**Hand-over note: visit to the nacelle logistics integrator**

The customer equips wind turbine works. They need a heavy-load omnidirectional lifting AGV that moves finished nacelles between stations. They would take ten a year and fit each to one works: its routes, speeds and chargers.

**Load**
- 180 t, including whatever sits between nacelle and vehicle.
- A nacelle is 3.9 m wide, 3.8 m high and 11 m long. It rests on its yaw flange: sixteen 45 mm holes on a 2,950 mm circle. The centre of gravity is near the yaw axis but varies.
- Between moves the nacelle must stay put without the vehicle. What holds it is ours to supply, one per vehicle.

**Site**
- Doors are 4.6 m wide. The yaw flange may travel at most 1.75 m above the floor.
- The floor allows 17 t under any wheel on the level. It has dips of 20 mm and cross falls of 1.5%.
- One ramp, 40 m long at 7%, may be taken slowly.
- Wet yard between halls: IP54.
- The parking bay is 5.7 x 3.5 m. The crane for delivery lifts 45 t.

**Work**
- Travel lengthwise and sideways, and turn on the spot, loaded.
- At least 25 m/min loaded on the level.
- Full lift within 100 s.
- 1.5 h of loaded level travel on a charge. Chargers are 96 V, with 160 A plugs to DIN VDE 0623-589.
- Follows 50 mm magnetic tape, or a radio remote.
- People work around it: ISO 3691-4 applies.
- The integrator's fitters must reach the controls with a nacelle aboard.
- If the batteries die under a load, it must be possible to set the load down and tow the vehicle away.

---

**What 180 t asks for**

I allow 40 t for the vehicle, so 220 t roll. Ramps are sized at 5 degrees, a little over the site's 7%. Four cases govern: level travel, the ramp, units turning on the spot under load, and a shock that opens the hydraulic reliefs at 22 MPa.

**1. Sixteen wheels in eight swivelling pairs**

Twelve wheels would carry 220 / 12 = 18.3 t each, over the floor's 17 t. Sixteen carry 13.75 t, which leaves room for an off-centre load. Mecanum wheels would also travel sideways, but they put each wheel's load on one or two narrow rollers.

The wheels are 500 x 250 polyurethane on steel, rated 18 t. Each pair rocks 3 degrees either way on a pin axis along travel. Over the 600 track that follows 31 mm, so both wheels share the load in a 20 mm dip.

**2. The wheels do the steering**

Turning a loaded wheel on its 250 width at friction 0.7 takes 0.7 x 135 kN x 250 / 4 = 5.9 kN m. A steering motor would have to supply twice that for every pair. Two opposed wheel drives do it at 5.9 x 250 / 300 = 4.9 kN m each.

| Per wheel | Needed | Available |
|---|---|---|
| Level, rolling resistance 2% | 0.7 kN m | 3.6 rated |
| 5 degree ramp | 3.6 kN m | 3.6 rated |
| Swivel on the spot | 4.9 kN m | 7.2 peak |

The motor gives 21.5 N m, and 43 at peak. A 2:1 bevel gear and a 93:1 planetary drive inside the wheel multiply this by 186 at 91%. At 3,500 rpm the vehicle makes 29 m/min. The planetary drive's own taper roller bearings carry the wheel, so the half shaft carries torque only.

**3. A ram sunk through the slewing ring**

One hydraulic cylinder per unit both lifts and suspends, so all units follow the floor. Standing the ram on top of the slewing ring's carriage is simpler, but its foot would be 263 higher and the yaw flange would travel at 1,794, over the limit. So the ram stands in a cup that hangs through the ring's bore, and the barrel reaches up into the deck.

- Ram diameter 160: 27.5 t on 20,100 mm2 is 13.4 MPa, with the whole vehicle counted.
- Stroke 200: 75 to meet the load, 125 for travel, 150 for the ends of a ramp.
- A 70 guide rod beside each ram keeps the carriage from turning.

**4. Three points of support from four oil circuits**

The cylinders are piped in four groups of two. In travel a link valve joins the two rear groups, so the deck stands on three points and an uneven floor overloads no corner. The link shuts for sideways travel, in a stop, and over 1 degree of cross fall. The control weighs each load with the link open, and sets it down again if a unit has over 30 t. That allows the load's centre of gravity 1.25 x 8 x 2,160 / 180 = 120 off along the vehicle, or 53 across; the customer must say how far it varies.

**5. A stand that straddles the vehicle**

Carrying the nacelle straight on the deck would tie up the vehicle at every station. Instead it rests on a stand 3,700 wide, whose legs are 3,300 apart inside. The vehicle, 3,146 over its stop buttons, passes with 77 each side. Sixteen pads put the load over the frame's long webs and side walls. Four pins in the seat hold the yaw flange in the works, and the other twelve holes take bolts for road and sea.

**6. A deck that bends between its webs**

Each ram pushes midway between a long web and a side wall, 1,042 apart. At 22 MPa it gives 442 kN, so the moment is 442 x 1.042 / 4 = 115 kN m. One pitch of deck, less the ram's opening, is 750 wide. At 100 thick it sees 92 MPa, with seat and skin not counted. Hence a 100 plate in S235 under a 20 skin, on 100 long webs and 60 walls.

**7. Power at the ends, batteries in the middle**

Electrics sit in a cabinet at each end, clear of the stand, so their doors open with a nacelle aboard. Two 96 V, 300 Ah packs, the pump and the valve block lie in the centre bay under hatches. A full battery can't take the ramp's energy, so each cabinet has a brake resistor under the bay's floor.

Motor cables take the lift in a hanging loop. They take the swivel of 135 degrees either way in energy chains, in a covered trough round the ring. Oil runs in hoses from the valve block to a load-holding valve on each barrel.

**Making ten a year**

- Frame, drive boxes and stand: flame- or laser-cut plate, welded, with stand legs of hollow section. Ten a year pay for no casting patterns.
- Ring seats, pin bores and ram seats: machined after welding, with stock left for distortion.
- Rams, rocking pins and axle flanges: 42CrMo4, turned. Glands and bushes: bronze, turned.
- Cabinets: laser-cut and folded sheet, painted. Trough: laser-cut sheet, zinc-plated.
- Bought: wheels, gears, motors, slewing rings, valves, pump, batteries, drives, scanners.

**Assembly and service**

1. Weld and paint the frame; fit the electrics on its end walls, then the cabinets over them.
2. Build each wheel unit with its cylinder on the bench.
3. Raise the eight units into the frame and bolt the barrels to their seats.
4. Lower batteries, pump and valve block through the hatches; lay hoses and cables; bleed.
5. Set angles and strokes, test the stop circuit, proof-load.

To change a wheel, take the load off its unit, unplug the motors, draw both rocking pins, jack the frame and roll the drive box out.

**Check against the brief**

- 180 t: met in the wheels, rams and deck above; the stand's beams and welds have to be worked out, and the proof load tested.
- Lengthwise, sideways, on the spot: met, 135 degrees of swivel for 90.
- 25 m/min: met, 29.
- Ramp: met on torque, 3.0 of 3.6 kN m at 7%, at about 15 m/min. At 5 degrees I estimate 17.8 t on the worst wheel, too close to its rated 18 t for an estimate: the sum needs the nacelle's measured centre of gravity, and a limit under 30 t if it fails. The resistor's warming is to be tested.
- 17 t a wheel on the level: met in steady travel with the link open, 15 t at most, as heavier loads are set down. Dips taken sideways, with the link shut, have to be worked out from the accumulators' charge and tested. Missed in a stop on the spring brakes, which briefly puts an estimated 19.9 t on a wheel.
- Cross fall 1.5%: not shown; I estimate 16.3 t a wheel at 1 degree, just under the floor's 17, and it hangs on the same sum.
- 20 mm dips: met at the wheels, 31, and by this sum at the stand's feet. With one side's units in a dip and the other side's, 1,900 away, on the level, the feet's edge, 2,800 away, sinks 20 x 2,800 / 1,900 = 29. At mid-stroke the feet would be only 25 up and would strike the floor, so the deck travels at 125 of its stroke, with the feet 50 up; to be tested.
- 4.6 m doors: met, 4.1 m over the stand's rear cradle.
- Yaw flange at 1.75 m: met, 1,531 in travel and 1,556 at a ramp's ends.
- Bay: met, 5,120 x 3,146.
- 45 t crane: met at 40 t; eight M36 threads take hoist rings.
- Lift in 100 s: met. Eight rams take 32 litres: 60 s at 32 l/min, 88 s at the pump's full pressure.
- 1.5 h: about 2.2 h at an estimated 137 A a pack; to be tested.
- Chargers, tape, remote, yaw flange: met, with a 160 A DIN socket a pack, 50 mm tape sensors and sixteen 45 holes on 2,950. Nacelle standing without the vehicle: open until the stand is worked out.
- Access to controls: met; the panel faces a gap of 1,400 between the stand's legs.
- Dead batteries: setting down is met. 24 V at a rear socket lowers the deck, then frees the brakes; towing against the gears is to be tested. The model still lacks towing eyes and a lock that keeps the units straight.
- IP54: to be tested. ISO 3691-4: open; the unguarded sides and the 77 gap to the stand's legs need a risk assessment.

**Trade-offs and open points**

- The stand's feet travel only 50 above the floor, so the deck must rise before a ramp.
- A stop on the spring brakes puts an estimated 19.9 t on a wheel, and the reliefs allow 22.5 t. That uses the wheel's brief rating of 24 t. On the level such a shock also breaks the floor's 17 t; a speed over bumps that avoids it must be set. The floor's 17 t leaves room for (17 - 15) / (19.9 - 15) = 0.4 of that braking, so on the level the spring brakes must close in two steps, first on two diagonally opposite pairs: 15 + 4.9 x 2 / 8 = 16.2 t, to be tested. On the ramp that first step would let the vehicle run away, so all must close at once. The delay, the longer stop on the level and the switching that tells level from ramp have to be worked out; the model that follows doesn't have the two steps, and must get them before release.
- Scanners guard the ends only. Sideways travel, turning on the spot, and tail-first travel onto or off a ramp need a hold-to-run button. One operator can't see round a nacelle, so the vehicle comes with two remotes, and a second person at the opposite corner must hold that button as well.
- At peak torque against the swivel stop, the guide rod sees about 340 MPa, of the 650 it yields at if quenched and tempered.

design.py (build123d, millimetres) builds the pieces and their assembly, and ends with product, the parts list, where each made piece names the folder of its shop programs. Its other words: bodies: what moves as one, the first standing still; joins: how the copies of a body hold; joints: a tree, each at 0 in the pose drawn; stops: copies that meet at the end of a range; couples: gears, screws, belts and cables; rolls: how it runs on the floor; cables: drawn only; order: each copy with the way it comes from, and how far; show: about six seconds of the product at work; along: threaded on before the wire is fixed; carries: the load of its use; yearly: how many are made in a year; spec: the ratings, loads, sizes and flows of such a product; drives: what moves each axis; tools: tool points with their payload. Part 1 of 5:

FILE: design.py
"""Omnidirectional lifting AGV for 180 t: eight twin-wheel units under a welded deck, with the stand and nacelle that it carries."""

import math
from functools import cache

from build123d import *


LENGTH, WIDTH, HEIGHT = 5120, 3080, 970
STROKE, PICK_UP, CARRIED = 200, 75, 50  # the deck meets the stand 75 up, and carries it at 125 with its feet 50 clear of the floor, as a 20 dip lowers their edge by 29
RAISED = PICK_UP + CARRIED
CLEARANCE = 170  # under the lowered body
FRAME_Z = CLEARANCE + RAISED
EDGE_BREAK = 0.5  # on the cut edges of plates that a hand meets

# Frame; heights count from its lower edge
DECK_L, DECK_T, SKIN_T = 4400, 100, 20
DECK_LIP, DECK_SEAM, DECK_CORNER_R = 8, 8, 3  # the deck stands out over the walls, and its edge shows a seam amidships
BODY_W = WIDTH - 2 * DECK_LIP
WEB_H = HEIGHT - CLEARANCE - DECK_T - SKIN_T
SIDE_T, END_T, CROSS_T, LONG_T, BAY_FLOOR_T = 60, 60, 60, 100, 40
BAY_W = 660  # centre bay
UNIT_X, UNIT_PITCH = 950, 1080
INNER_W, INNER_L = BODY_W - 2 * SIDE_T, DECK_L - 2 * END_T
CROSS_L = (INNER_W - BAY_W) / 2 - LONG_T
ROWS = [(k - 1.5) * UNIT_PITCH for k in range(4)]
BULKHEADS = [-UNIT_PITCH, 0, UNIT_PITCH]
ARCH_Y, ARCH_W, ARCH_H, ARCH_KNEE = 1285, 760, 300, 150
HATCH_W, HATCH_L, LEDGE, LID_GAP = 600, 900, 45, 2
WELL_D, WELL_W, WELL_REACH = 330, 150, 380  # opening over each cylinder
COVER_L, COVER_W = 820, 400
COVER_HOLES = [(x, y) for x in (-370, 370) for y in (-160, 160)]
HATCH_HOLES = [(x, y) for x in (-322, 322) for y in (-400, 400)]
COVER_EYES, HATCH_EYES = [(-250, 0), (250, 0)], [(0, -350), (0, 350)]  # M16 for lifting eyes, shut by flush plugs
HOIST_D, HOIST_PITCH, HOIST_DEPTH = 36, 3, 60  # threads for hoist rings, shut by flush plugs
HOISTS = [(x, y) for x in (-1450, 1450) for y in (-1850, -UNIT_PITCH, UNIT_PITCH, 1850)]
WAY_X, WAY_W, WAY_Z, WAY_H, WAY_L = 250, 150, 572, 136, 300  # cable ways
CORNER_WAY, CORNER_WAY_D = (1380, 560), 80
SEAT_L, SEAT_W, SEAT_T, TONGUE_W, TONGUE_END = 460, 420, 80, 220, 410

# Fittings on the sides and deck
STOP_AT, STOP_PLATE_D, STOP_PLATE_T, STOP_SCREWS, STOP_HOLE = (1915, 547), 110, 3, 92, 74
RANGER_AT, RANGER_W, RANGER_T, RANGER_SCREWS = (1955, 342), 70, 14, 56
PANEL_Z, PANEL_W, PANEL_H, PANEL_T, PANEL_RIM, PANEL_BACK_T = 380, 320, 520, 3, 30, 20
PANEL_HOLES = [(x, y) for x in (-145, 145) for y in (-245, 0, 245)]
SCREEN_Z, SCREEN_W, SCREEN_H, SCREEN_SCREWS = -140, 210, 160, (192, 142)
KEY_AT, SELECTOR_AT, PANEL_WAY = (90, 185), (0, 0), (90, 85)
EARTH_AT = (845, 170)
DOME_AT, DOME_D, DOME_H = (-1420, -2080), 220, 55  # lowered, it passes 20 under the stand's pads
BUTTON_D, BUTTON_HOLE, BUTTON_TRAVEL = 22, 22.5, 5  # IEC 60947-5-1 panel hole

# End cabinets
CAB_DEPTH, CAB_H, CAB_PLATE_T = (LENGTH - DECK_L) / 2, 655, 12
WALL_DEPTH, WALL_T, WALL_R, CORNER_W, CORNER_ANGLE = 320, 5, 6, 145, 40
WALL_H = CAB_H - 2 * CAB_PLATE_T
CORNER_DEPTH = CORNER_W * math.tan(math.radians(CORNER_ANGLE))
SLIT_BACK, SLIT_W, SLIT_Z, SLIT_H = 50, 12, 230, 400
OPENING_X, OPENING_Z, DOOR_LAP = 590, 325, 20
DOOR_W, DOOR_H, DOOR_DEPTH, DOOR_T, DOOR_R, DOOR_GAP = 533, 540, 16, 2, 2, 4
DOOR_RELIEF, GASKET_W, GASKET_H = 5, 15, 20  # the foam is squeezed to 14, by 30%
STIFFENER_W, STIFFENER_T, STIFFENER_L = 100, 25, 460
FILTER_W, FILTER_H, FILTER_T = 60, 430, 10
HINGE_D, HINGE_L, HINGE_PIN, HINGE_SPAN = 16, 80, 9, 440
LOCK_IN, LOCK_UP, HANDLE_UP, HANDLE_SPAN, HANDLE_OUT = 38, 225, 22, 96, 24
LAMP_AT, LAMP_W, LAMP_H, LAMP_SCREWS = (1215, 495), 120, 62, 90
SCANNER_AT, SCANNER_W = (1215, 142), 70
SCANNER_BODY, SCANNER_BACK, SCANNER_FOOT_T, SCANNER_SCREWS = 100, 95, 4, (124, 55)
CHARGE_AT, CHARGE_L, CHARGE_W, CHARGE_H, CHARGE_SCREWS, CHARGE_POLES = (135, 400), 115, 44, 84, 110, 34  # DIN VDE 0623-589, 160 A, in the left side
RESET_AT = (1330, 519)
BREATHER_SPAN, BREATHER_Z = 70, 32
PENDANT_AT, PENDANT_THREAD, PENDANT_BACK = (-1330, 400), 32, 40  # in the rear cabinet's face, 870 behind the stand
GUSSET_L, GUSSET_H, GUSSET_T = 100, 110, 12
CLEAT_W, CLEAT_H, CLEAT_T, CLEAT_HOLE, CLEAT_X = 80, 100, 20, 65, (-1280, -760, 760, 1280)

# Electrics on each end wall
BACKPLATE_W, BACKPLATE_H, BACKPLATE_T, BACKPLATE_Z = 2280, 370, 10, 315
BACKPLATE_HOLES = [(x, y) for x in (-1122, 0, 1122) for y in (-90, 160)]
DRIVE_X, DRIVE_UP, DRIVE_W, DRIVE_H, DRIVE_D, DRIVE_SCREWS = (-1040, -880, -720, -560, 560, 720, 880, 1040), 38, 130, 230, 85, 210
MODULE_W, MODULE_H, MODULE_D, MODULE_SCREWS, FOOT_T = 150, 110, 70, 168, 5
CONTACTOR_AT, FUSE_AT, IO_AT, BOARD_AT = [(-370, 110), (-170, 110)], (-370, -35), (-170, -35), (170, 110)
CONVERTER_AT, UPPER_AT, LOWER_AT = (170, -35), (370, 110), (370, -35)
BRAKE_CONTACTOR_AT, BRAKE_CONTACTOR_W, BRAKE_CONTACTOR_H, BRAKE_CONTACTOR_D = [(-35, 110), (35, 110)], 45, 58, 73
TILT_AT, TILT_W, TILT_D, SMALL_SCREWS = (0, -25), 62, 33, [(-17.5, -25), (17.5, 25)]
BAR_L, BAR_W, BAR_T, BAR_UP, BAR_POSTS, POST_H = 2200, 25, 6, (-120, -160), (-960, -270, 270, 960), 35
CHARGE_TAP, FEED_TAP, CHOPPER_TAP, PUMP_TAP = -400, 0, 120, 400
BAR_TAPS, TERMINAL_L, POST_STUD = (*DRIVE_X, CHARGE_TAP, FEED_TAP, CHOPPER_TAP, PUMP_TAP), 20, 9
FUSE_W, FUSE_H, FUSE_STUD, FUSE_BOX_AT = 43, 50, 12, (-300, 72)
CHOPPER_AT, CHOPPER_D, CHOPPER_STUDS = (220, 72), 100, (-60, -30, 0, 30, 60)
FUSE_BLOCK_AT, FUSE_BLOCK_WAYS, FUSE_BLOCK_STEP, FUSE_BLOCK_UP = (420, 72), 7, 20, 25
BOARD_W, BOARD_H, BOARD_T, STANDOFF_H, HEADER_H = 170, 80, 1.6, 10, 10
BOARD_HOLES = [(x, y) for x in (-79, 0, 79) for y in (-34, 34)]

# Centre bay
PACK_W, PACK_L, PACK_H, PACK_STEP, POLE_H, PACK_SCREWS, PACK_FOOT = 340, 780, 600, 180, 420, (260, 830), 10  # they lift out between the cable lanes
CAVITY_D, TWO_WAY, THREE_WAY = 22, ((20.5, 26.5), (19, 38.5)), ((20.5, 26.5), (19, 50), (17, 61.5))  # ISO 7789 cavities M22x1.5: each step's diameter and depth
UPPER_PORT, LOWER_PORT, LEAD_IN = 21.5, 45, 1  # depths of their side ports, and how much wider each land begins
MOUTH_D, MOUTH_DEPTH, MOUTH_ANGLE, STUD_NECK_D, STUD_NECK_L, CARTRIDGE_STUD, NECK_RING = 23.8, 2.4, 15, 19.7, 3, 14, (19.3, 2.2)  # the cavity's O-ring seat and the cartridge's stud, ISO 6149
MOUTH_FOOT_D = MOUTH_D - 2 * MOUTH_DEPTH * math.tan(math.radians(MOUTH_ANGLE))
NECK_D, LAND_BACK, LAND_L, LAND_CORD, LAND_GROOVE, LAND_GROOVE_W = 14, 2.5, 8, 1.8, 1.45, 2.5
BLOCK_L, BLOCK_H, BLOCK_Y, GROUP_PITCH, BLOCK_SCREW_X = 260, 100, 580, 125, (-78, 50)
BLOCK_W, GROUPS = 3 * GROUP_PITCH + 2 * UPPER_PORT, [(k - 1.5) * GROUP_PITCH for k in range(4)]
PRESSURE_X, VALVE_X, TANK_X, RELIEF_X, GAUGE_X, BOTTLE_X = -105, -76, -50, -24, 14, 98
GALLERY_D, FEED_D, CROSS_D, GALLERY_A, LINK_Z = 10, 14, 9, 20, 50
GALLERY_P, GALLERY_T = BLOCK_H - LOWER_PORT, BLOCK_H - UPPER_PORT
PORT_D, PORT_PITCH, PORT_DEPTH, PORT_STUD, COUPLING_L = 18, 1.5, 15, 12, 30  # ISO 9974 port M18x1.5, sealed on its face
RESISTOR_W, RESISTOR_L, RESISTOR_T, RESISTOR_Y, RESISTOR_SUNK = 640, 420, 45, -270, 25  # in the open air under the bay's floor, 125 above the ground when lowered
RESISTOR_BOX_X, RESISTOR_BOX_W, RESISTOR_BOX_L, RESISTOR_BOX_H = 255, 70, 130, 100
RESISTOR_HOLES = [(x, y) for x in (-280, 0, 280) for y in (-130, 130)]

# Cable lanes, across from the middle and up from the frame's lower edge
MOTOR_D, MAIN_D, RESISTOR_D, PUMP_D, LEAD_D, SIGNAL_D, TRUNK_D, LINK_D, LINE_D, HOSE_D = 18, 22, 16, 12, 8, 6, 10, 12, 15, 16
MOTOR_LANE, MOTOR_LEVEL, MOTOR_STACK, SIGNAL_LANE, SIGNAL_LEVEL, SPACING, LINE_LANES, LINE_LEVEL = 300, 526, 20, 310, 626, 9, (240, 215), 606
MAIN_WAY, OIL_WAY, PUMP_LANE, PUMP_LEVELS, VALVE_LANE, MONITOR_LANE, TRUNK_LANE = (215, 555), (200, 550), 190, (580, 596), 184, 210, 225
CROSS_LEVEL, ROOF_LEVEL, FLOOR_LEVEL, CORNER_SPREAD, LOOP_SLOT_Y, ENCODER_WAY_Y, FOAM_T, FOAM_IN = 528, 605, 35, 20, 70, -90, 20, 40
RESISTOR_WAYS, PROBE_WAY, LINK_WAY, SCANNER_WAY_Y, TAPE_WAY_Y = ((268, 555), (268, 578)), (283, 566), (190, 614), -110, 130

# Wheel and axle; distances along the axle count from the unit's middle
WHEEL_D, WHEEL_W, TRACK, RIM_D, RIM_BORE, WEB_T = 500, 250, 600, 440, 345, 30
AXLE_Z = WHEEL_D / 2
BOX_IN, BOX_SIDE_T, SPOT_D, SPOT_DEPTH = 130, 35, 256, 1
AXLE_X = BOX_IN + BOX_SIDE_T - SPOT_DEPTH
PILOT_D, PILOT_L, AXLE_BORE, AXLE_HUB_D, AXLE_HUB_L, AXLE_FLANGE_T = 100, 25, 60, 246, 20, 30
AXLE_PCD, AXLE_SCREW_STEP = 200, 24  # five screws above the bevel gear and five below, so many degrees apart

# Three-stage planetary wheel drive, which lies in the wheel and carries it; lengths count from its fixed flange
REDUCER_X, REDUCER_L, REDUCER_RATIO = AXLE_X + AXLE_HUB_L + AXLE_FLANGE_T, 250, 93
REDUCER_D, REDUCER_FLANGE_T, REDUCER_PILOT_D, REDUCER_PILOT_L, REDUCER_PCD, REDUCER_SCREWS = 300, 30, 240, 8, 275, 12
HUB_D, HUB_FLANGE_T, HUB_FACE, HUB_PILOT_D, HUB_DRUM_D, WHEEL_PCD, WHEEL_BOLTS = 335, 28, 80, 280, 268, 305, 12
SHAFT_D, SHAFT_UNDER, SHAFT_L, SHAFT_FLOAT, SOCKET_L = 28, 0.02, 169, 0.5, 45  # H7/g6 in wheel drive and bevel gear, with this float at each end
KEY_W, KEY_H, KEY_L, KEY_SUNK, KEY_IN, KEY_TIGHT = 8, 7, 36, 4, 22, 0.03  # DIN 6885 A, P9 in the shaft
SHAFT_X = BOX_IN - SOCKET_L

# Bevel gear and motor
GEAR_W, GEAR_FLANGE_D, GEAR_SPIGOT_L, GEAR_PCD, GEAR_RATIO, INPUT_X, MOTOR_Y = 110, 150, 5, 130, 2, 58, 160
MOTOR_W, MOTOR_SPIGOT, MOTOR_PCD, MOTOR_FLANGE_T, MOTOR_SHAFT_D, MOTOR_SHAFT_L = 140, 130, 165, 15, 32, 58  # IEC 60072 flange FF165
STATOR_L, BRAKE_L, FEEDBACK_L, PLUG_OUT, PLUG_ALONG, PLUG_UP = 225, 55, 35, 95, 190, 55

# Drive box and rocking pivot
BOX_Z, BOX_FLOOR_T, BOX_L, BOX_END_T, SCOOP_Z, BOX_END_TOP = 115, 25, 430, 50, 382, 505
HAND_HOLE_W, HAND_HOLE_L, HAND_HOLE_R = 140, 240, 30
BOX_END_HOLES, BOX_SIDE_CLAMPS, CLAMP_HOLE = ((-100, 45), (100, 45), (95, -270), (-95, -283)), (270, 180), 9
PIVOT_Z, ROCK, PIN_D, PIN_FLANGE_D, PIN_FLANGE_T, PIN_PCD = 420, 3, 70, 126, 14, 100
PIN_UNDER = 0.06  # H8/f7 in lug and bush
BUSH_D, BUSH_FLANGE_D, BUSH_FLANGE_T, END_FLOAT = 85, 110, 10, 0.8
FACED, LUG_FACE_D, BUSH_FACE_D = 3, 140, 116  # the thrust faces are cut after welding, deeper than the weldments stray
BUSH_TIGHT, BUSH_CLOSES = 0.09, 0.12  # pressed into H7; the bores are turned wider by what the press takes and a little more
LUG_T, LUG_R, LUG_W, LUG_HOLES = 70, 65, 240, ((-85, 85), (85, 85))
BUSH_Y, BUSH_L = BOX_L / 2 - FACED, BOX_END_T - FACED
LUG_Y = BUSH_Y + BUSH_FLANGE_T + END_FLOAT - FACED
PIN_L = LUG_T - FACED + BUSH_FLANGE_T + BUSH_L
YOKE_Z, YOKE_T, YOKE_D, YOKE_HOLE, YOKE_BOSS_D, YOKE_EAR_R, YOKE_EAR_W = 525, 49, 750, 320, 440, 405, 150
EAR_Z = PIVOT_Z + (YOKE_Z - PIVOT_Z - (BOX_IN + BOX_SIDE_T) * math.sin(math.radians(ROCK))) / math.cos(math.radians(ROCK))  # the ears end the tilt
TAPE_Y, TAPE_L, TAPE_W, TAPE_H, TAPE_SCREWS = 180, 180, 40, 45, 150

# Swivel: slewing ring 012.30.560 to JB/T 2300
RING_Z, RING_H, RING_STEP, RING_BORE, RACE_D, BALL_D = YOKE_Z + YOKE_T, 80, 10, 458, 560, 30
RING_OUTER_PCD, RING_INNER_PCD, RING_SCREWS, RING_M, RING_N = 626, 494, 20, 6, 112
RING_SHIFT, RING_ADDENDUM = 0.5, 0.9  # in modules; they give the standard's tip diameter of 688.8
RING_FACED, RING_PILOT_D, RING_CLAMP_PCD = 6, RING_BORE - 0.4, 390  # both seats are cut this deep after welding and stress relief; the middle of each plate stays standing
GREASE_ANGLE, GREASE_WAY_D = 54, 5  # two opposite ports in the outer ring's seat, between its screws and clear of lugs and wheels
SWIVEL, STOP_POST_W, STOP_POST_T, STOP_POST_H, STOP_POST_R, STOP_POST_SCREWS = 135, 120, 40, 120, 370, 76
DOWEL_D, DOWEL_L, DOWEL_TIGHT = 16, 50, 0.015  # m6
PINION_N, PINION_W, PINION_HUB_D, PINION_HUB_L, PINION_Z, BACKLASH = 20, 20, 30, 18, 622, 0.2
CROSS_PIN_D, CROSS_PIN_UP = 4, 26
ENCODER_R, ENCODER_TURN = 399, 20 * 360 / RING_N  # the centre distance of the pinion and the shifted ring
ENCODER_NECK, ENCODER_NECK_L, ENCODER_SHAFT, ENCODER_SCREWS = 40, 40, 12, 52

# Cable trough: tray and drum turn with the yoke, floor and rim hang from the carriage, and two energy chains roll between them
TRAY_D, TRAY_HOLE, TRAY_T, TRAY_PCD, TRAY_GAP = 880, 696, 6, 722, 5
TRAY_SLOTS, TRAY_SLOT_R, TRAY_SLOT_W, TRAY_SLOT_ARC, GROMMET_T = (128, -128), 398, 40, 16, 2
TROUGH_D, TRAY_RIM_H, RIM_T, DRUM_D, DRUM_H, GUIDE_ARC = 1000, 50, 3, 704, 36, 200
TROUGH_LID_HOLE, TROUGH_LID_PCD, TROUGH_LID_SCREWS, TROUGH_LID_FLAT = 530, 554, 6, 470
HANGER_AT, HANGER_W, HANGER_L, HANGER_LAND = 380, 30, 137, 12
CHAIN_W, CHAIN_H, CHAIN_WALL, CHAIN_BEND, CHAIN_LUG, CHAIN_SUNK = 28, 34, 2, 12, 25, 10  # a full swivel moves the bend 58 degrees, and leaves 11 degrees of chain on the drum
CHAIN_IN, CHAIN_OUT, CHAIN_END = (DRUM_D + CHAIN_W + 1) / 2, (TROUGH_D - CHAIN_W - 1) / 2 - RIM_T, GUIDE_ARC / 2
CHAIN_R = (CHAIN_OUT - CHAIN_IN) / 2
CLIP_W, CLIP_T, CLIP_REACH, WEB_CLIP_Y, ENCODER_CLIP_Y = 15, 1, 20, 190, -330
LOOP_Y, LOOP_CLIP_Z, LOOP_WEB_LEVEL, LOOP_SAG = HANGER_AT + (HANGER_W + MOTOR_D) / 2 + CLIP_T, 600, 355, 138  # the lift's loop hangs in the bay's corner; its bottom falls 62 and rises 38

# Floor scanner: it hangs head down from a carriage, so that its plane stays under the 200 of ISO 3691-4's lying test piece at every lift
SCAN_Z, FLOOR_SCANNER_W, FLOOR_SCANNER_H, FLOOR_SCANNER_BACK, HOOD_H, HOOD_BELOW, FLOOR_SCANNER_SCREWS, FLOOR_SCANNER_PLUG = 150, 112, 135, 60, 65, 40, (45, 80), (-24, -24)

# Lift
CARRIAGE_Z, CARRIAGE_T, CARRIAGE_D, CARRIAGE_EAR_R = RING_Z + RING_H, 49, 580, 450
CUP_Z, CUP_FLOOR_T, CUP_FLOOR_D, CUP_STEP, CUP_D, CUP_WALL = 395, 45, 280, 7, 298, 25
CUP_PAD_D, CUP_PAD_H, DRAIN_PCD, DRAIN_D = 170, 2, 210, 14
RAM_Z = CUP_Z + CUP_FLOOR_T
CUP_L = CARRIAGE_Z - RING_FACED - RAM_Z + CUP_STEP
RAM_D, RAM_L, RAM_THREAD, RAM_HEAD_L, RAM_NOSE_D, RAM_NOSE_L = 160, 380, 130, 55, 100, 13
RAM_PILOT_D, RAM_PILOT_L, RAM_PCD, RAM_SCREWS, OIL_PCD = 80, 8, 120, 6, 168
RAM_UNDER, RAM_PILOT_UNDER = 0.12, 0.12  # f7 in the gland once it is plated, e7 in the cup
BARREL_D, BARREL_BORE, BARREL_L, BARREL_THREAD, BARREL_THREAD_L, RELIEF_W = 230, 180, 462, 190, 27, 6
BARREL_FLANGE_D, BARREL_FLANGE_T, BARREL_FLANGE_UP, BARREL_PCD, BARREL_SCREWS, PORT_UP = 296, 40, 252, 262, 8, 404
SEAT_Z = FRAME_Z + WEB_H - SEAT_T
BARREL_Z = SEAT_Z - BARREL_FLANGE_T - BARREL_FLANGE_UP
GLAND_HEAD, GLAND_L = 30, RAM_Z + RAM_L - STROKE - (BARREL_Z - RAISED)  # the ram's head meets the gland at full lift
CAP_L, CAP_RIM_D, CAP_RIM_T = BARREL_Z - RAISED + BARREL_L - (RAM_Z + RAM_L + RAM_HEAD_L + RAM_NOSE_L), 220, 6  # and its nose the cap when down
ORING_BORE, ORING_CORD, ORING_GROOVE_D, ORING_GROOVE_W, GLAND_ORING_UP, CAP_ORING_UP = 174, 3.5, 174.4, 6.2, 52, 5.5  # ISO 3601-2 groove for one back-up ring
BACKUP_T = 1.4  # it lies on the side away from the oil
ROD_SEAL_D, ROD_SEAL_W, ROD_SEAL_UP = 175, 12, -14
WIPER_D, WIPER_W, WIPER_UP, WIPER_LAND_D, WIPER_LIP = 172, 7, -26, 167, 3.5
WRENCH_PCD, LOCK_SCREW_IN, LOCK_SCREW_L, PORT_SPOT_D, PORT_SPOT_DEPTH = 200, 16, 16, 40, 2
GUIDE_X, GUIDE_D, GUIDE_L, GUIDE_SUNK, GUIDE_BUSH_D, GUIDE_NOSE_D, GUIDE_NOSE_L, GUIDE_PLAY = 330, 70, 263, 20, 85, 92, 62, 0.4
GUIDE_FLANGE_D, GUIDE_FLANGE_T, GUIDE_PCD, GUIDE_SCREWS, GUIDE_VENT_D = 160, 22, 124, 6, 22
STROKE_SENSOR_AT, HOLDING_VALVE_L = (-190, 45), 90

# Stand; its heights and the nacelle's count from the soles of its feet
PAD_W, PAD_L, PAD_T, PAD_X = 150, 300, 6, (-1460, -445, 445, 1460)  # over the frame's long webs and side walls
STAND_W, STAND_L, STAND_Z, BEAM_H, BEAM_W, PLATE_T = 3700, 3300, HEIGHT + PICK_UP + PAD_T, 240, 300, 20
LEG_W, LEG_L, LEG_WALL, LEG_R, LEG_Y = 200, 250, 12, 18, (825, 1525)
WEB_BACK, RIB_Y, JOIST_Y = 80, (-1540, -700, 700, 1440), 600
SEAT_RING_D, SEAT_RING_H, SEAT_RING_W = 3200, 170, 250
YAW_PCD, YAW_BOLTS, YAW_HOLE = 2950, 16, 45  # the nacelle's M42 yaw bolt circle
SEAT_PIN_D, SEAT_PIN_H, SEAT_PIN_TIP, SEAT_PIN_TAPER, SEAT_PIN_HEAD_D, SEAT_PIN_HEAD_T = 40, 60, 20, 25, 56, 20
CRADLE_TOP_W, SADDLE_W = 4100, 1960

# Nacelle
NACELLE_W, NACELLE_H, NACELLE_R, NACELLE_FRONT, NACELLE_REAR, NACELLE_FALL = 3900, 3800, 350, -2000, 5800, 150
NACELLE_TAIL = ((0, 0, 0, 0), (700, 0, 30, 90), (1400, 10, 170, 260), (2000, 30, 560, 400), (2300, 170, 950, 600))  # along, then in from the side, floor and roof
NACELLE_Z, YAW_RING_D = STAND_Z + BEAM_H + SEAT_RING_H + PLATE_T, SEAT_RING_D - 2 * PLATE_T
NOSE_AT, NOSE_TILT, NOSE_OVAL, COLLAR_OVAL, MOUTH_OVAL = (0, -2600, 3770), 11, (1680, 1920), (1620, 1860), (1510, 1730)  # half axes
COLLAR_L, TARP_T, TARP_HEM = 200, 25, 50
SEAM_W, SEAM_DEPTH, SEAM_Y, ROOF_SEAM_Y, LOW_SEAM, CHEEK_SEAM, HIGH_SEAM = 14, 30, (-1050, 2570), 560, 690, 2540, 3340  # heights count from its floor
TARP_FOLDS = ((56, 140, 280), (-46, 100, 420))  # where spare cloth is bunched on the hem: angle, thickness, length
CORD_D, CORD_PATH = 14, ((510, -1160), (500, -1390), (410, -1580), (90, -1620), (-250, -1600))  # the loose end of its draw cord

PITCH = {3: 0.5, 4: 0.7, 5: 0.8, 6: 1, 8: 1.25, 10: 1.5, 12: 1.75, 16: 2, 20: 2.5}
CLEAR = {3: 3.4, 4: 4.5, 5: 5.5, 6: 6.6, 8: 9, 10: 11, 12: 13.5, 16: 17.5, 20: 22}
SUNK = {6: 13.5, 12: 27}
HEADS = {3: (5.5, 2.5), 4: (7, 3), 5: (8.5, 4), 6: (10, 5), 8: (13, 6), 10: (16, 8), 12: (18, 10), 16: (24, 14), 20: (30, 17)}
ON = (Align.CENTER, Align.CENTER, Align.MIN)
UNDER = (Align.CENTER, Align.CENTER, Align.MAX)
UPRIGHT = (Align.CENTER, Align.MIN)
FLIP = Rot(180, 0, 0)
SIGNS = (-1, 1)


def polar(radius, angle):
    return radius * math.cos(math.radians(angle)), radius * math.sin(math.radians(angle))


def bolt_circle(pcd, count):
    """Holes that straddle the axes."""
    return [polar(pcd / 2, (k + 0.5) * 360 / count) for k in range(count)]


def corners(width, height, at=(0, 0)):
    return [(at[0] + i * width / 2, at[1] + j * height / 2) for i in SIGNS for j in SIGNS]


def pair(span, at=(0, 0)):
    return [(at[0] + i * span / 2, at[1]) for i in SIGNS]


def section(*points):
    """Half section of a turned piece from (diameter, z) corners; a third number chamfers the corner."""
    spots, outline = [Vector(p[0] / 2, 0, p[1]) for p in points], []
    for k, (point, spot) in enumerate(zip(points, spots)):
        beside = spots[k - 1], spots[(k + 1) % len(spots)]
        outline += [spot + (other - spot).normalized() * point[2] for other in beside] if len(point) > 2 else [spot]
    return Face(Wire.make_polygon(outline))


def flanks(module, teeth, thinner, inner, outer):
    """For each involute tooth, three points up one flank and three down the other; 20 degrees pressure angle."""
    base = module * teeth / 2 * math.cos(math.radians(20))
    involute = lambda r: math.sqrt((r / base) ** 2 - 1) - math.acos(base / r)
    half = lambda r: math.degrees((math.pi / 2 - thinner / module) / teeth + involute(module * teeth / 2) - involute(max(r, base)))
    radii = (inner, (inner + outer) / 2, outer)
    return [([polar(r, 360 * k / teeth - half(r)) for r in radii], [polar(r, 360 * k / teeth + half(r)) for r in radii[::-1]]) for k in range(teeth)]


ROOT_FILLET = ((0.035, 0.38), (0.125, 0.15), (0.38, 0))  # as a hob leaves it: modules from the flank, and above the root


def gear_outline(module, teeth, backlash, shift=0, addendum=1):
    root, tip = module * (teeth / 2 + shift - 1.25), module * (teeth / 2 + shift + addendum)
    foot = max(root, module * teeth / 2 * math.cos(math.radians(20)))
    rounded = lambda p, side: [polar(root + up * module, math.degrees(math.atan2(p[1], p[0]) + side * aside * module / root)) for aside, up in ROOT_FILLET]
    sides, edges = flanks(module, teeth, backlash - 2 * shift * module * math.tan(math.radians(20)), foot, tip), []
    for k, (up, down) in enumerate(sides):
        following = sides[(k + 1) % teeth][0][0]
        edges += [Edge.make_three_point_arc(*up), Edge.make_three_point_arc(up[2], polar(tip, 360 * k / teeth), down[0]), Edge.make_three_point_arc(*down)]
        if foot > root:
            a, b = rounded(down[2], 1), rounded(following, -1)[::-1]
            edges += [Edge.make_line(down[2], a[0]), Edge.make_three_point_arc(*a), Edge.make_line(a[2], b[0]), Edge.make_three_point_arc(*b), Edge.make_line(b[2], following)]
        else:
            edges.append(Edge.make_line(down[2], following))
    return Face(Wire(edges))


def tapped(d, depth, pitch=None):
    """A blind thread at each current location, with the tap drill's hole three pitches deeper."""
    pitch = pitch or PITCH[d]
    Hole(d / 2, depth)
    Hole(round(d - pitch, 1) / 2, depth + 3 * pitch)


def break_edges(plate, underside=True):
    """All round a plate's outline and its cut openings."""
    levels = plate.edges().group_by(Axis.Z)
    chamfer(levels[-1] + levels[0] if underside else levels[-1], EDGE_BREAK)


# ---------------------------------------------------------------- Frame

UNITS = [Rot(0, 0, turn) * Pos(UNIT_X, y, 0) for turn in (0, 180) for y in ROWS]
HATCHES = [Pos(0, y, 0) for y in ROWS]
LID_SCREWS = [unit * Pos(*p) for unit in UNITS for p in COVER_HOLES] + [hatch * Pos(*p) for hatch in HATCHES for p in HATCH_HOLES]
CLEAT_HOLES = [(x, z) for z in (CAB_PLATE_T + CLEAT_HOLE, CAB_H - CAB_PLATE_T - CLEAT_HOLE) for x in CLEAT_X]
PACK_HOLES = [p for y in (ROWS[0], ROWS[3], ROWS[1]) for p in corners(*PACK_SCREWS, (0, y))]
WEB_CLIP_SEATS = [seat for y, far in zip(ROWS, (0, 1, 1, 0)) for end in SIGNS for seat in (
    Pos(y + end * WEB_CLIP_Y, MOTOR_LEVEL + (2 * far + (end > 0)) * MOTOR_STACK - CLIP_REACH) * Rot(0, 0, -90), Pos(y + end * (LOOP_Y - CLIP_REACH), LOOP_WEB_LEVEL) * Rot(0, 0, 90 + end * 90))]
WEB_CLIP_HOLES = [(seat.position.X, seat.position.Y) for seat in WEB_CLIP_SEATS]
CHARGE_HOLES = [(0, i * CHARGE_SCREWS / 2) for i in SIGNS]
WALL_UNIT_HOLES = [p for at in (FUSE_BOX_AT, CHOPPER_AT, FUSE_BLOCK_AT) for p in pair(MODULE_SCREWS, at)]
SMALL_UNIT_HOLES = [(at[0] + x, at[1] + y) for at in (*BRAKE_CONTACTOR_AT, TILT_AT) for x, y in SMALL_SCREWS]
RESISTOR_TAPS = [(x, i * RESISTOR_Y + y) for i in SIGNS for x, y in RESISTOR_HOLES]
SCANNER_HOLES = pair(SCANNER_SCREWS[0], (SCANNER_AT[0], SCANNER_SCREWS[1] - WALL_DEPTH))
BLOCK_HOLES = [(x, i * GROUP_PITCH) for x in BLOCK_SCREW_X for i in SIGNS]


def deck_outline():
    with BuildSketch() as outline:
        RectangleRounded(WIDTH, DECK_L + 2 * DECK_LIP, DECK_CORNER_R)
        with Locations(*pair(WIDTH)):
            Circle(DECK_SEAM / 2, mode=Mode.SUBTRACT)
    return outline.sketch


def make_deck_plate():
    with BuildPart() as deck:
        with BuildSketch():
            add(deck_outline())
            with Locations(*HATCHES):
                RectangleRounded(HATCH_W, HATCH_L, 30, mode=Mode.SUBTRACT)
            with Locations(*UNITS):
                Circle(WELL_D / 2, mode=Mode.SUBTRACT)
                RectangleRounded(2 * WELL_REACH, WELL_W, 30, mode=Mode.SUBTRACT)
        extrude(amount=DECK_T)
        break_edges(deck)
        with Locations(*[Pos(0, 0, DECK_T) * screw for screw in LID_SCREWS]):
            tapped(12, 26)
        with Locations(*[(*p, DECK_T) for p in HOISTS]):
            tapped(HOIST_D, HOIST_DEPTH, HOIST_PITCH)
        with Locations(DOME_AT):
            Hole(24 / 2)
    return deck.part


def make_deck_skin():
    with BuildPart() as skin:
        with BuildSketch():
            add(deck_outline())
            with Locations(*HATCHES):
                RectangleRounded(HATCH_W + 2 * (LEDGE + LID_GAP), HATCH_L + 2 * (LEDGE + LID_GAP), 30 + LID_GAP, mode=Mode.SUBTRACT)
            with Locations(*UNITS):
                RectangleRounded(COVER_L + 2 * LID_GAP, COVER_W + 2 * LID_GAP, 30 + LID_GAP, mode=Mode.SUBTRACT)
        extrude(amount=SKIN_T)
        break_edges(skin, underside=False)
        with Locations(DOME_AT):
            Hole(20 / 2)  # M20x1.5
        with Locations(*HOISTS):
            Hole(HOIST_D / 2 + 1.5)
    return skin.part


def lid(width, length, holes, eyes):
    with BuildPart() as plate:
        with BuildSketch():
            RectangleRounded(width, length, 30)
        extrude(amount=SKIN_T)
        break_edges(plate)
        with Locations(*[(*p, SKIN_T) for p in holes]):
            CounterSinkHole(CLEAR[12] / 2, SUNK[12] / 2, counter_sink_angle=90)
        with Locations(*eyes):
            Hole(16 / 2)
    return plate.part


def make_hatch():
    return lid(HATCH_W + 2 * LEDGE, HATCH_L + 2 * LEDGE, HATCH_HOLES, HATCH_EYES)


def make_cylinder_cover():
    return lid(COVER_L, COVER_W, COVER_HOLES, COVER_EYES)


def side_wall(with_panel):
    with BuildPart() as wall:
        with BuildSketch():
            Rectangle(DECK_L, WEB_H, align=UPRIGHT)
            with Locations(*pair(2 * ARCH_Y)):
                half, slope = ARCH_W / 2, ARCH_H - ARCH_KNEE
                Polygon((-half, 0), (half, 0), (half, ARCH_KNEE), (half - slope, ARCH_H), (slope - half, ARCH_H), (-half, ARCH_KNEE), align=None, mode=Mode.SUBTRACT)
            with Locations(*pair(2 * STOP_AT[0], (0, STOP_AT[1]))):
                Circle(STOP_HOLE / 2, mode=Mode.SUBTRACT)
            if with_panel:
                with Locations((0, PANEL_Z)):
                    RectangleRounded(PANEL_W - 2 * PANEL_RIM, PANEL_H - 2 * PANEL_RIM, 30, mode=Mode.SUBTRACT)
        extrude(amount=SIDE_T)
        break_edges(wall)
        with Locations(*pair(2 * RANGER_AT[0], (0, RANGER_AT[1]))):
            Hole(24 / 2)
        with Locations(*[(*p, SIDE_T) for p in side_wall_taps(with_panel)]):
            tapped(6, 14)
        if with_panel:
            with Locations((*EARTH_AT, SIDE_T)):
                tapped(20, 20, 1.5)
    return wall.part


def side_wall_taps(with_panel):
    fittings = [p for i in SIGNS for at, span in ((STOP_AT, STOP_SCREWS), (RANGER_AT, RANGER_SCREWS)) for p in pair(span, (i * at[0], at[1]))]
    return fittings + [(x, PANEL_Z + y) for x, y in PANEL_HOLES if with_panel]


def make_panel_side_wall():
    return side_wall(True)


def make_plain_side_wall():
    return side_wall(False)


def make_end_wall():
    with BuildPart() as wall:
        with BuildSketch():
            Rectangle(INNER_W, WEB_H, align=UPRIGHT)
            with Locations(*pair(2 * WAY_X, (0, WAY_Z))):
                RectangleRounded(WAY_W, WAY_H, 20, mode=Mode.SUBTRACT)
            with Locations(*pair(2 * CORNER_WAY[0], (0, CORNER_WAY[1]))):
                Circle(CORNER_WAY_D / 2, mode=Mode.SUBTRACT)
        extrude(amount=END_T)
        break_edges(wall)
        with Locations(*CLEAT_HOLES):
            Hole(CLEAR[16] / 2)
        with Locations(*[(x, BACKPLATE_Z + y, END_T) for x, y in BACKPLATE_HOLES]):
            tapped(10, 21)
        with Locations(*[(*p, END_T) for p in WALL_UNIT_HOLES]):
            tapped(6, 14)
    return wall.part


def make_long_web():
    with BuildPart() as web:
        with BuildSketch():
            Rectangle(INNER_L, WEB_H, align=UPRIGHT)
            with Locations(*[(y, WAY_Z) for y in ROWS]):
                RectangleRounded(WAY_L, WAY_H, 30, mode=Mode.SUBTRACT)
        extrude(amount=LONG_T)
        break_edges(web)
        with Locations(*[(*p, LONG_T) for p in WEB_CLIP_HOLES]):
            tapped(6, 14)
    return web.part


def make_arch_web():
    """Cross web behind a wheel arch, cut back to the arch's height."""
    with BuildPart() as web:
        with BuildSketch():
            Polygon((0, 0), (CROSS_L - ARCH_H, 0), (CROSS_L, ARCH_H), (CROSS_L, WEB_H), (0, WEB_H), align=None)
            with Locations((CORNER_WAY[0] - BAY_W / 2 - LONG_T, CORNER_WAY[1])):
                Circle(CORNER_WAY_D / 2, mode=Mode.SUBTRACT)
        extrude(amount=CROSS_T)
        break_edges(web)
    return web.part


def make_middle_web():
    """Cross web amidships, notched for the back of the control panel."""
    with BuildPart() as web:
        with BuildSketch():
            Rectangle(CROSS_L, WEB_H, align=Align.MIN)
            with Locations((CROSS_L, PANEL_Z)):
                RectangleRounded(120, PANEL_H + 10, 30, mode=Mode.SUBTRACT)
        extrude(amount=CROSS_T)
        break_edges(web)
    return web.part


def make_bulkhead():
    with BuildPart() as web:
        with BuildSketch():
            with Locations((0, BAY_FLOOR_T)):
                Rectangle(BAY_W, WEB_H - BAY_FLOOR_T, align=UPRIGHT)
            with Locations(*pair(BAY_W, (0, WAY_Z))):
                RectangleRounded(BAY_W - 2 * WAY_X + WAY_W, WAY_H, 20, mode=Mode.SUBTRACT)
        extrude(amount=CROSS_T)
    return web.part


def make_bay_floor():
    with BuildPart() as floor:
        with BuildSketch():
            Rectangle(BAY_W, INNER_L)
            with Locations(*[(BAY_W / 2 - 100, y) for y in ROWS]):
                Circle(60 / 2, mode=Mode.SUBTRACT)  # drains
            with Locations(*[(i * RESISTOR_BOX_X, i * RESISTOR_Y) for i in SIGNS]):
                RectangleRounded(RESISTOR_BOX_W + 20, RESISTOR_BOX_L + 20, 20, mode=Mode.SUBTRACT)
        extrude(amount=BAY_FLOOR_T)
        break_edges(floor)
        with Locations(*[Pos(*p) * FLIP for p in RESISTOR_TAPS]):
            tapped(10, 24)
        with Locations(*[(*p, BAY_FLOOR_T) for p in PACK_HOLES]):
            tapped(12, 24)
        with Locations(*[(x, y + BLOCK_Y, BAY_FLOOR_T) for x, y in BLOCK_HOLES]):
            tapped(10, 24)
    return floor.part


def make_cylinder_seat():
    with BuildPart() as seat:
        with BuildSketch():
            RectangleRounded(SEAT_L, SEAT_W, 40)
            RectangleRounded(TONGUE_END, TONGUE_W, 40, align=(Align.MIN, Align.CENTER))
        extrude(amount=SEAT_T)
        with Locations(FLIP):
            CounterSinkHole(BARREL_D / 2, BARREL_D / 2 + 2, counter_sink_angle=90)
        with Locations(Pos(GUIDE_X, 0, 0) * FLIP):
            CounterSinkHole(GUIDE_BUSH_D / 2, GUIDE_BUSH_D / 2 + 1, counter_sink_angle=90)
        with Locations(*bolt_circle(BARREL_PCD, BARREL_SCREWS)):
            Hole(CLEAR[16] / 2)
        with Locations((*STROKE_SENSOR_AT, SEAT_T)):
            Hole(18 / 2, 34)  # M18x1
            Hole(17 / 2)
    return seat.part


def make_stop_plate():
    with BuildPart() as plate:
        with BuildSketch():
            Circle(STOP_PLATE_D / 2)
            Circle(BUTTON_HOLE / 2, mode=Mode.SUBTRACT)
            with Locations(*pair(STOP_SCREWS)):
                Circle(CLEAR[6] / 2, mode=Mode.SUBTRACT)
        extrude(amount=STOP_PLATE_T)
    return plate.part


def make_control_panel():
    with BuildPart() as panel:
        with BuildSketch():
            RectangleRounded(PANEL_W, PANEL_H, 10)
            with Locations(*PANEL_HOLES):
                Circle(CLEAR[6] / 2, mode=Mode.SUBTRACT)
            with Locations(KEY_AT, SELECTOR_AT):
                Circle(BUTTON_HOLE / 2, mode=Mode.SUBTRACT)
            with Locations((0, SCREEN_Z)):
                RectangleRounded(SCREEN_W - 36, SCREEN_H - 36, 2, mode=Mode.SUBTRACT)
            with Locations(*corners(*SCREEN_SCREWS, (0, SCREEN_Z))):
                Circle(CLEAR[4] / 2, mode=Mode.SUBTRACT)
        extrude(amount=PANEL_T)
        chamfer(panel.faces().sort_by(Axis.Z)[-1].outer_wire().edges(), EDGE_BREAK)
    return panel.part


def make_panel_back():
    with BuildPart() as back:
        with BuildSketch():
            RectangleRounded(PANEL_W, PANEL_H - 20, 20)
            with Locations(PANEL_WAY):
                Circle(CORNER_WAY_D / 2, mode=Mode.SUBTRACT)
        extrude(amount=PANEL_BACK_T)
    return back.part


# ---------------------------------------------------------------- Cable seals: closed-cell foam that shuts each way and holds its cables

GLUE_GAP = 0.1


def stations(d, lane, level, count=1, step=(SPACING, 0)):
    """Holes for a row of cables, as (across, up, diameter) from the middle of the way."""
    return [(lane + k * step[0], level - WAY_Z + k * step[1], d) for k in range(count)]


STACKED = (0, MOTOR_STACK)
BAY_CABLES = [*stations(SIGNAL_D, SIGNAL_LANE - WAY_X, SIGNAL_LEVEL, 8, (-SPACING, 0)), *stations(SIGNAL_D, VALVE_LANE - WAY_X, MOTOR_LEVEL, 9), *stations(MOTOR_D, MOTOR_LANE - WAY_X, MOTOR_LEVEL, 4, STACKED),
              *stations(SIGNAL_D, MONITOR_LANE - WAY_X, SIGNAL_LEVEL), *stations(TRUNK_D, TRUNK_LANE - WAY_X, SIGNAL_LEVEL), *[(PUMP_LANE - WAY_X, level - WAY_Z, PUMP_D) for level in PUMP_LEVELS],
              *[(lane - WAY_X, level - WAY_Z, d) for d, ways in ((RESISTOR_D, RESISTOR_WAYS), (SIGNAL_D, [PROBE_WAY]), (LINK_D, [LINK_WAY])) for lane, level in ways]]
WINDOW_CABLES = [*BAY_CABLES, *stations(MAIN_D, MAIN_WAY[0] - WAY_X, MAIN_WAY[1])]
BULKHEAD_CABLES = [*BAY_CABLES, *[(lane - WAY_X, LINE_LEVEL - WAY_Z, LINE_D) for lane in LINE_LANES], *stations(HOSE_D, OIL_WAY[0] - WAY_X, OIL_WAY[1])]
WEB_CABLES = [*[hole for i in SIGNS for hole in stations(MOTOR_D, i * LOOP_SLOT_Y, MOTOR_LEVEL, 4, STACKED)], *stations(LINE_D, 0, LINE_LEVEL),
              *[(y, SIGNAL_LEVEL - WAY_Z, SIGNAL_D) for y in (ENCODER_WAY_Y, SCANNER_WAY_Y, *[i * y for i in SIGNS for y in (STROKE_SENSOR_AT[1], TAPE_WAY_Y)])]]
ROUND_CABLES = [(*p, SIGNAL_D) for p in (*pair(2 * CORNER_SPREAD), (0, STOP_AT[1] - CORNER_WAY[1]), *[(k * SPACING, CORNER_SPREAD) for k in (-1, 0, 1)])]


def cable_seal(outline, holes):
    """A knife slits the way in for each cable, and unused holes keep their plugs"""
    with BuildPart() as seal:
        with BuildSketch():
            add(outline)
            for x, y, d in holes:
                with Locations((x, y)):
                    Circle(d / 2, mode=Mode.SUBTRACT)
        extrude(amount=FOAM_T)
    return seal.part


def make_window_seal():
    return cable_seal(RectangleRounded(WAY_W - GLUE_GAP, WAY_H - GLUE_GAP, 20), WINDOW_CABLES)


def make_bulkhead_seal():
    with BuildSketch() as outline:
        with Locations((BAY_W / 2 - WAY_X, 0)):
            RectangleRounded(BAY_W - 2 * WAY_X + WAY_W - GLUE_GAP, WAY_H - GLUE_GAP, 20)
            Rectangle(BAY_W, WAY_H, align=(Align.MIN, Align.CENTER), mode=Mode.SUBTRACT)
    return cable_seal(outline.sketch, BULKHEAD_CABLES)


def make_web_seal():
    return cable_seal(RectangleRounded(WAY_L - GLUE_GAP, WAY_H - GLUE_GAP, 30), WEB_CABLES)


def make_round_seal():
    return cable_seal(Circle((CORNER_WAY_D - GLUE_GAP) / 2), ROUND_CABLES)


# ---------------------------------------------------------------- End cabinets: y = 0 on the frame's end wall, the doors toward -y

BREATHER_SPOTS = pair(BREATHER_SPAN, (0, BREATHER_Z))


def make_cabinet_floor():
    with BuildPart() as floor:
        with BuildSketch() as plan:
            Rectangle(BODY_W, CAB_DEPTH, align=(Align.CENTER, Align.MAX))
            fillet(plan.vertices().group_by(Axis.Y)[0], 10)
        extrude(amount=CAB_PLATE_T)
        break_edges(floor)
        with Locations(*SCANNER_HOLES):
            Hole(6 / 2)
    return floor.part


def make_cabinet_roof():
    half = BODY_W / 2
    with BuildPart() as roof:
        with BuildSketch():
            Polygon((half, 0), (-half, 0), (-half, CORNER_DEPTH - CAB_DEPTH), (CORNER_W - half, -CAB_DEPTH), (half - CORNER_W, -CAB_DEPTH), (half, CORNER_DEPTH - CAB_DEPTH), align=None)
        extrude(amount=CAB_PLATE_T)
        break_edges(roof)
    return roof.part

def wall_cutouts(rear):
    """Door openings and fitting holes of the cabinet's front, seen from outside."""
    with BuildSketch() as cutouts:
        with Locations(*pair(2 * OPENING_X, (0, OPENING_Z))), Locations(*pair(DOOR_W + DOOR_GAP)):
            RectangleRounded(DOOR_W - 2 * DOOR_LAP, DOOR_H - 2 * DOOR_LAP, 10)
        with Locations(*pair(2 * LAMP_AT[0], (0, LAMP_AT[1]))):
            Circle(20 / 2)
        with Locations(SCANNER_AT):
            RectangleRounded(SCANNER_W + 2, SCANNER_W + 4, 6)
        with Locations(*pair(LAMP_SCREWS, LAMP_AT), *pair(LAMP_SCREWS, (-LAMP_AT[0], LAMP_AT[1]))):
            Circle(CLEAR[6] / 2)
        with Locations(RESET_AT, *BREATHER_SPOTS):
            Circle(BUTTON_HOLE / 2)
        if rear:
            with Locations(PENDANT_AT):
                Circle((PENDANT_THREAD + 0.5) / 2)
    return cutouts.sketch


def socket_cutout():
    with BuildSketch() as cutout:
        RectangleRounded(CHARGE_W + 2, CHARGE_H + 2, 3)
        with Locations(*CHARGE_HOLES):
            Circle(CLEAR[6] / 2)
    return cutout.sketch


def cabinet_wall(rear):
    """Front, slanted corners and sides, folded from one sheet. The hood's edges and the scanner's head are bedded in sealant."""
    half = BODY_W / 2
    plan = [(-half, 0), (-half, CORNER_DEPTH - WALL_DEPTH), (CORNER_W - half, -WALL_DEPTH), (half - CORNER_W, -WALL_DEPTH), (half, CORNER_DEPTH - WALL_DEPTH), (half, 0)]
    with BuildPart() as wall:
        with BuildSketch(Plane.XY.offset(CAB_PLATE_T)):
            with BuildLine():
                FilletPolyline(*plan, radius=WALL_R + WALL_T)
                offset(amount=WALL_T, side=Side.LEFT)
            make_face()
        extrude(amount=WALL_H)
        extrude(Plane.XZ.offset(WALL_DEPTH) * wall_cutouts(rear), WALL_T, both=True, mode=Mode.SUBTRACT)
        with BuildSketch(Plane.YZ):
            with Locations((-SLIT_BACK, SLIT_Z)):
                SlotOverall(SLIT_H, SLIT_W, rotation=90)
        extrude(amount=half, both=True, mode=Mode.SUBTRACT)
        extrude(Plane.YZ.offset(-half) * Pos(-CHARGE_AT[0], CHARGE_AT[1]) * socket_cutout(), WALL_T, both=True, mode=Mode.SUBTRACT)
    return wall.part


def make_cabinet_wall():
    return cabinet_wall(False)


def make_rear_cabinet_wall():
    return cabinet_wall(True)


def make_gusset():
    with BuildPart() as gusset:
        with BuildSketch():
            Polygon((0, 0), (GUSSET_L, 0), (GUSSET_L, 15), (25, 40), (25, GUSSET_H), (0, GUSSET_H), align=None)
        extrude(amount=GUSSET_T)
    return gusset.part


def make_cleat():
    with BuildPart() as cleat:
        with BuildSketch() as outline:
            Rectangle(CLEAT_W, CLEAT_H, align=UPRIGHT)
            fillet(outline.vertices().group_by(Axis.Y)[-1], 15)
        extrude(amount=CLEAT_T)
        with Locations((0, CLEAT_HOLE)):
            Hole(16 / 2)
    return cleat.part


def door_holes(hand):
    """hand: 1 if the door hangs on its right edge; it then also has the handle, near its left edge."""
    x = hand * (LOCK_IN - DOOR_W / 2)
    with BuildSketch() as holes:
        with Locations((x, LOCK_UP)):
            Circle(BUTTON_HOLE / 2)
        if hand > 0:
            with Locations(*[(x, HANDLE_UP + i * HANDLE_SPAN / 2) for i in SIGNS]):
                Circle(CLEAR[4] / 2)
    return holes.sketch


def door(hand):
    """A shallow tray; its rim lies on z = 0."""
    with BuildPart() as leaf:
        for plane, width, length in ((Plane.XZ, DOOR_W, DOOR_H), (Plane.YZ, DOOR_H, DOOR_W)):
            with BuildSketch(plane):
                with BuildLine():
                    FilletPolyline((width / 2, 0), (width / 2, DOOR_DEPTH), (-width / 2, DOOR_DEPTH), (-width / 2, 0), radius=DOOR_R + DOOR_T)
                    offset(amount=DOOR_T, side=Side.LEFT)
                make_face()
            extrude(amount=length / 2 - DOOR_RELIEF, both=True)
        extrude(door_holes(hand), DOOR_DEPTH, mode=Mode.SUBTRACT)
    return leaf.part


def make_right_door():
    return door(1)


def make_left_door():
    return door(-1)


def make_door_stiffener():
    """A closed tube, so that the one lock at the top also draws the lower corner onto the gasket"""
    with BuildPart() as tube:
        with BuildSketch():
            RectangleRounded(STIFFENER_W, STIFFENER_T, 2 * DOOR_T)
            RectangleRounded(STIFFENER_W - 2 * DOOR_T, STIFFENER_T - 2 * DOOR_T, DOOR_T, mode=Mode.SUBTRACT)
        extrude(amount=STIFFENER_L)
    return tube.part


def make_vent_filter():
    """Open-cell mat behind the slit"""
    with BuildPart() as mat:
        Box(FILTER_W, FILTER_H, FILTER_T, align=ON)
    return mat.part


def backplate_taps():
    """Tapped holes by thread size."""
    modules = [p for at in (*CONTACTOR_AT, FUSE_AT, IO_AT, CONVERTER_AT, UPPER_AT, LOWER_AT) for p in pair(MODULE_SCREWS, at)]
    drives = [(x, DRIVE_UP + i * DRIVE_SCREWS / 2) for x in DRIVE_X for i in SIGNS]
    return {4: [(BOARD_AT[0] + x, BOARD_AT[1] + y) for x, y in BOARD_HOLES] + SMALL_UNIT_HOLES, 6: drives + modules, 8: [(x, y) for y in BAR_UP for x in BAR_POSTS]}


def make_backplate():
    with BuildPart() as plate:
        with BuildSketch():
            RectangleRounded(BACKPLATE_W, BACKPLATE_H, 8)
            with Locations(*BACKPLATE_HOLES):
                Circle(CLEAR[10] / 2, mode=Mode.SUBTRACT)
        extrude(amount=BACKPLATE_T)
        for d, spots in backplate_taps().items():
            with Locations(*spots):
                Hole(d / 2)
    return plate.part


def make_busbar():
    """Its sleeve, and the lugs and boots on its terminals, are left out"""
    with BuildPart() as bar:
        Box(BAR_L, BAR_W, BAR_T, align=ON)
        with Locations(*[(x, 0) for x in (*BAR_POSTS, *BAR_TAPS)]):
            Hole(CLEAR[8] / 2)
    return bar.part


def make_brake_board():
    with BuildPart() as board:
        with BuildSketch():
            Rectangle(BOARD_W, BOARD_H)
            with Locations(*BOARD_HOLES):
                Circle(4.3 / 2, mode=Mode.SUBTRACT)
        extrude(amount=BOARD_T)
    return board.part


LIFT_SEATS, RELIEF_SEATS, GAUGE_PORTS, BOTTLE_PORTS = ([Pos(x, y, BLOCK_H) for y in GROUPS] for x in (VALVE_X, RELIEF_X, GAUGE_X, BOTTLE_X))
LINK_SEAT = Pos(GAUGE_X, BLOCK_W / 2, LINK_Z) * Rot(-90, 0, 0)
RAM_PORTS = [Pos(i * BLOCK_L / 2, y, GALLERY_A) * Rot(0, i * 90, 0) for y in GROUPS for i in SIGNS]
PUMP_PORTS, END_PORTS = ([Pos(x, i * BLOCK_W / 2, z) * Rot(-i * 90, 0, 0) for x, z in ((PRESSURE_X, GALLERY_P), (TANK_X, GALLERY_T))] for i in SIGNS)
CROSSINGS = [(Pos(-BLOCK_L / 2, y, z) * Rot(0, -90, 0), BLOCK_L / 2 + x) for y in GROUPS for x, z in ((VALVE_X, GALLERY_P), (RELIEF_X, GALLERY_T))]  # mouth and depth
DRILLINGS = [*[(port, FEED_D, BLOCK_L / 2 + 1) for port in RAM_PORTS], *[(port, PORT_D - PORT_PITCH, BLOCK_W / 2 + 1) for port in PUMP_PORTS + END_PORTS],
             *[(port, CROSS_D, BLOCK_H - GALLERY_A) for port in LIFT_SEATS + RELIEF_SEATS + GAUGE_PORTS + BOTTLE_PORTS], (LINK_SEAT, FEED_D, UPPER_PORT + GROUP_PITCH + CROSS_D)]
BLOCK_PORTS = RAM_PORTS + PUMP_PORTS + END_PORTS + GAUGE_PORTS + BOTTLE_PORTS


def make_valve_block():
    """The pressure and tank galleries run past the cavities, and cross drillings join them to each group's lift and relief valve.
    Under each group a gallery feeds two cylinders, the sensor and the accumulator. The link valve in the end face joins the two rear groups."""
    with BuildPart() as block:
        Box(BLOCK_L, BLOCK_W, BLOCK_H, align=ON)
        for seats, steps in ((LIFT_SEATS, THREE_WAY), ([*RELIEF_SEATS, LINK_SEAT], TWO_WAY)):
            with Locations(*seats):
                CounterBoreHole(steps[0][0] / 2, CAVITY_D / 2, PORT_DEPTH, steps[0][1])
                Cone(MOUTH_FOOT_D / 2, MOUTH_D / 2, MOUTH_DEPTH, align=UNDER, mode=Mode.SUBTRACT)
                with Locations((0, 0, -MOUTH_DEPTH)):
                    Cone(steps[0][0] / 2, MOUTH_FOOT_D / 2, (MOUTH_FOOT_D - steps[0][0]) / 2, align=UNDER, mode=Mode.SUBTRACT)
                for (_, above), (d, depth) in zip(steps, steps[1:]):
                    with Locations((0, 0, -above)):
                        Cone(d / 2, (d + LEAD_IN) / 2, LEAD_IN / 2 / math.tan(math.radians(30)), align=UNDER, mode=Mode.SUBTRACT)
                    Hole(d / 2, depth)
        with Locations(*BLOCK_PORTS):
            tapped(PORT_D, PORT_DEPTH, PORT_PITCH)
        for mouth, d, depth in DRILLINGS:
            with Locations(mouth):
                Hole(d / 2, depth)
        for mouth, depth in CROSSINGS:
            with Locations(mouth):
                CounterBoreHole(CROSS_D / 2, 10 / 2, 10, depth)  # M10x1 for the plug
        with Locations(*BLOCK_HOLES):
            Hole(CLEAR[10] / 2)
    return block.part


# ---------------------------------------------------------------- Stand

def make_stand_flange():
    """Upper and lower flange of all the stand's beams, in one frame."""
    inside = STAND_L / 2 - BEAM_W
    with BuildPart() as flange:
        with BuildSketch():
            Rectangle(STAND_W, STAND_L)
            RectangleRounded(STAND_W - 2 * BEAM_W, 2 * inside, 50, mode=Mode.SUBTRACT)
            with Locations((0, -JOIST_Y), (0, JOIST_Y)):
                Rectangle(STAND_W - BEAM_W, BEAM_W)
        extrude(amount=PLATE_T)
        break_edges(flange)
    return flange.part


def stand_web(length):
    with BuildPart() as web:
        with BuildSketch():
            Rectangle(length, BEAM_H - 2 * PLATE_T, align=UPRIGHT)
        extrude(amount=PLATE_T)
    return web.part


def make_stand_end_web():
    with BuildPart() as web:
        add(stand_web(STAND_W))
        break_edges(web)
    return web.part


def make_stand_side_web():
    return stand_web(STAND_L - 2 * PLATE_T)


def make_stand_joist():
    return stand_web(STAND_W - 2 * (WEB_BACK + PLATE_T))


def make_stand_rib():
    return stand_web(WEB_BACK)


def make_joist_stiffener():
    """Both sides of a joist over each pad; the outer ones also stand under the seat band"""
    return stand_web((BEAM_W - PLATE_T) / 2)


def make_end_stiffener():
    """Behind an end web, over each pad"""
    return stand_web(BEAM_W - PLATE_T)


def make_stand_leg():
    with BuildPart() as leg:
        with BuildSketch():
            RectangleRounded(LEG_W, LEG_L, LEG_R)
            RectangleRounded(LEG_W - 2 * LEG_WALL, LEG_L - 2 * LEG_WALL, LEG_R - LEG_WALL, mode=Mode.SUBTRACT)
        extrude(amount=STAND_Z - PLATE_T)
    return leg.part


def make_stand_foot():
    with BuildPart() as foot:
        with BuildSketch():
            RectangleRounded(LEG_W, LEG_Y[1] - LEG_Y[0] + LEG_L, 10)
            with Locations(*[(0, i * (LEG_Y[1] - LEG_Y[0]) / 2) for i in SIGNS]):
                Circle(30 / 2, mode=Mode.SUBTRACT)  # vents of the legs
        extrude(amount=PLATE_T)
        break_edges(foot)
    return foot.part


def make_seat_band():
    with BuildPart() as band:
        with BuildSketch():
            Circle(SEAT_RING_D / 2)
            Circle(SEAT_RING_D / 2 - PLATE_T, mode=Mode.SUBTRACT)
        extrude(amount=SEAT_RING_H)
    return band.part


YAW_HOLES = bolt_circle(YAW_PCD, YAW_BOLTS)
SEAT_PINS = [(x, y) for x, y in YAW_HOLES if abs(y) > STAND_L / 2 - BEAM_W]  # in the four holes over the end beams, which no wrench reaches
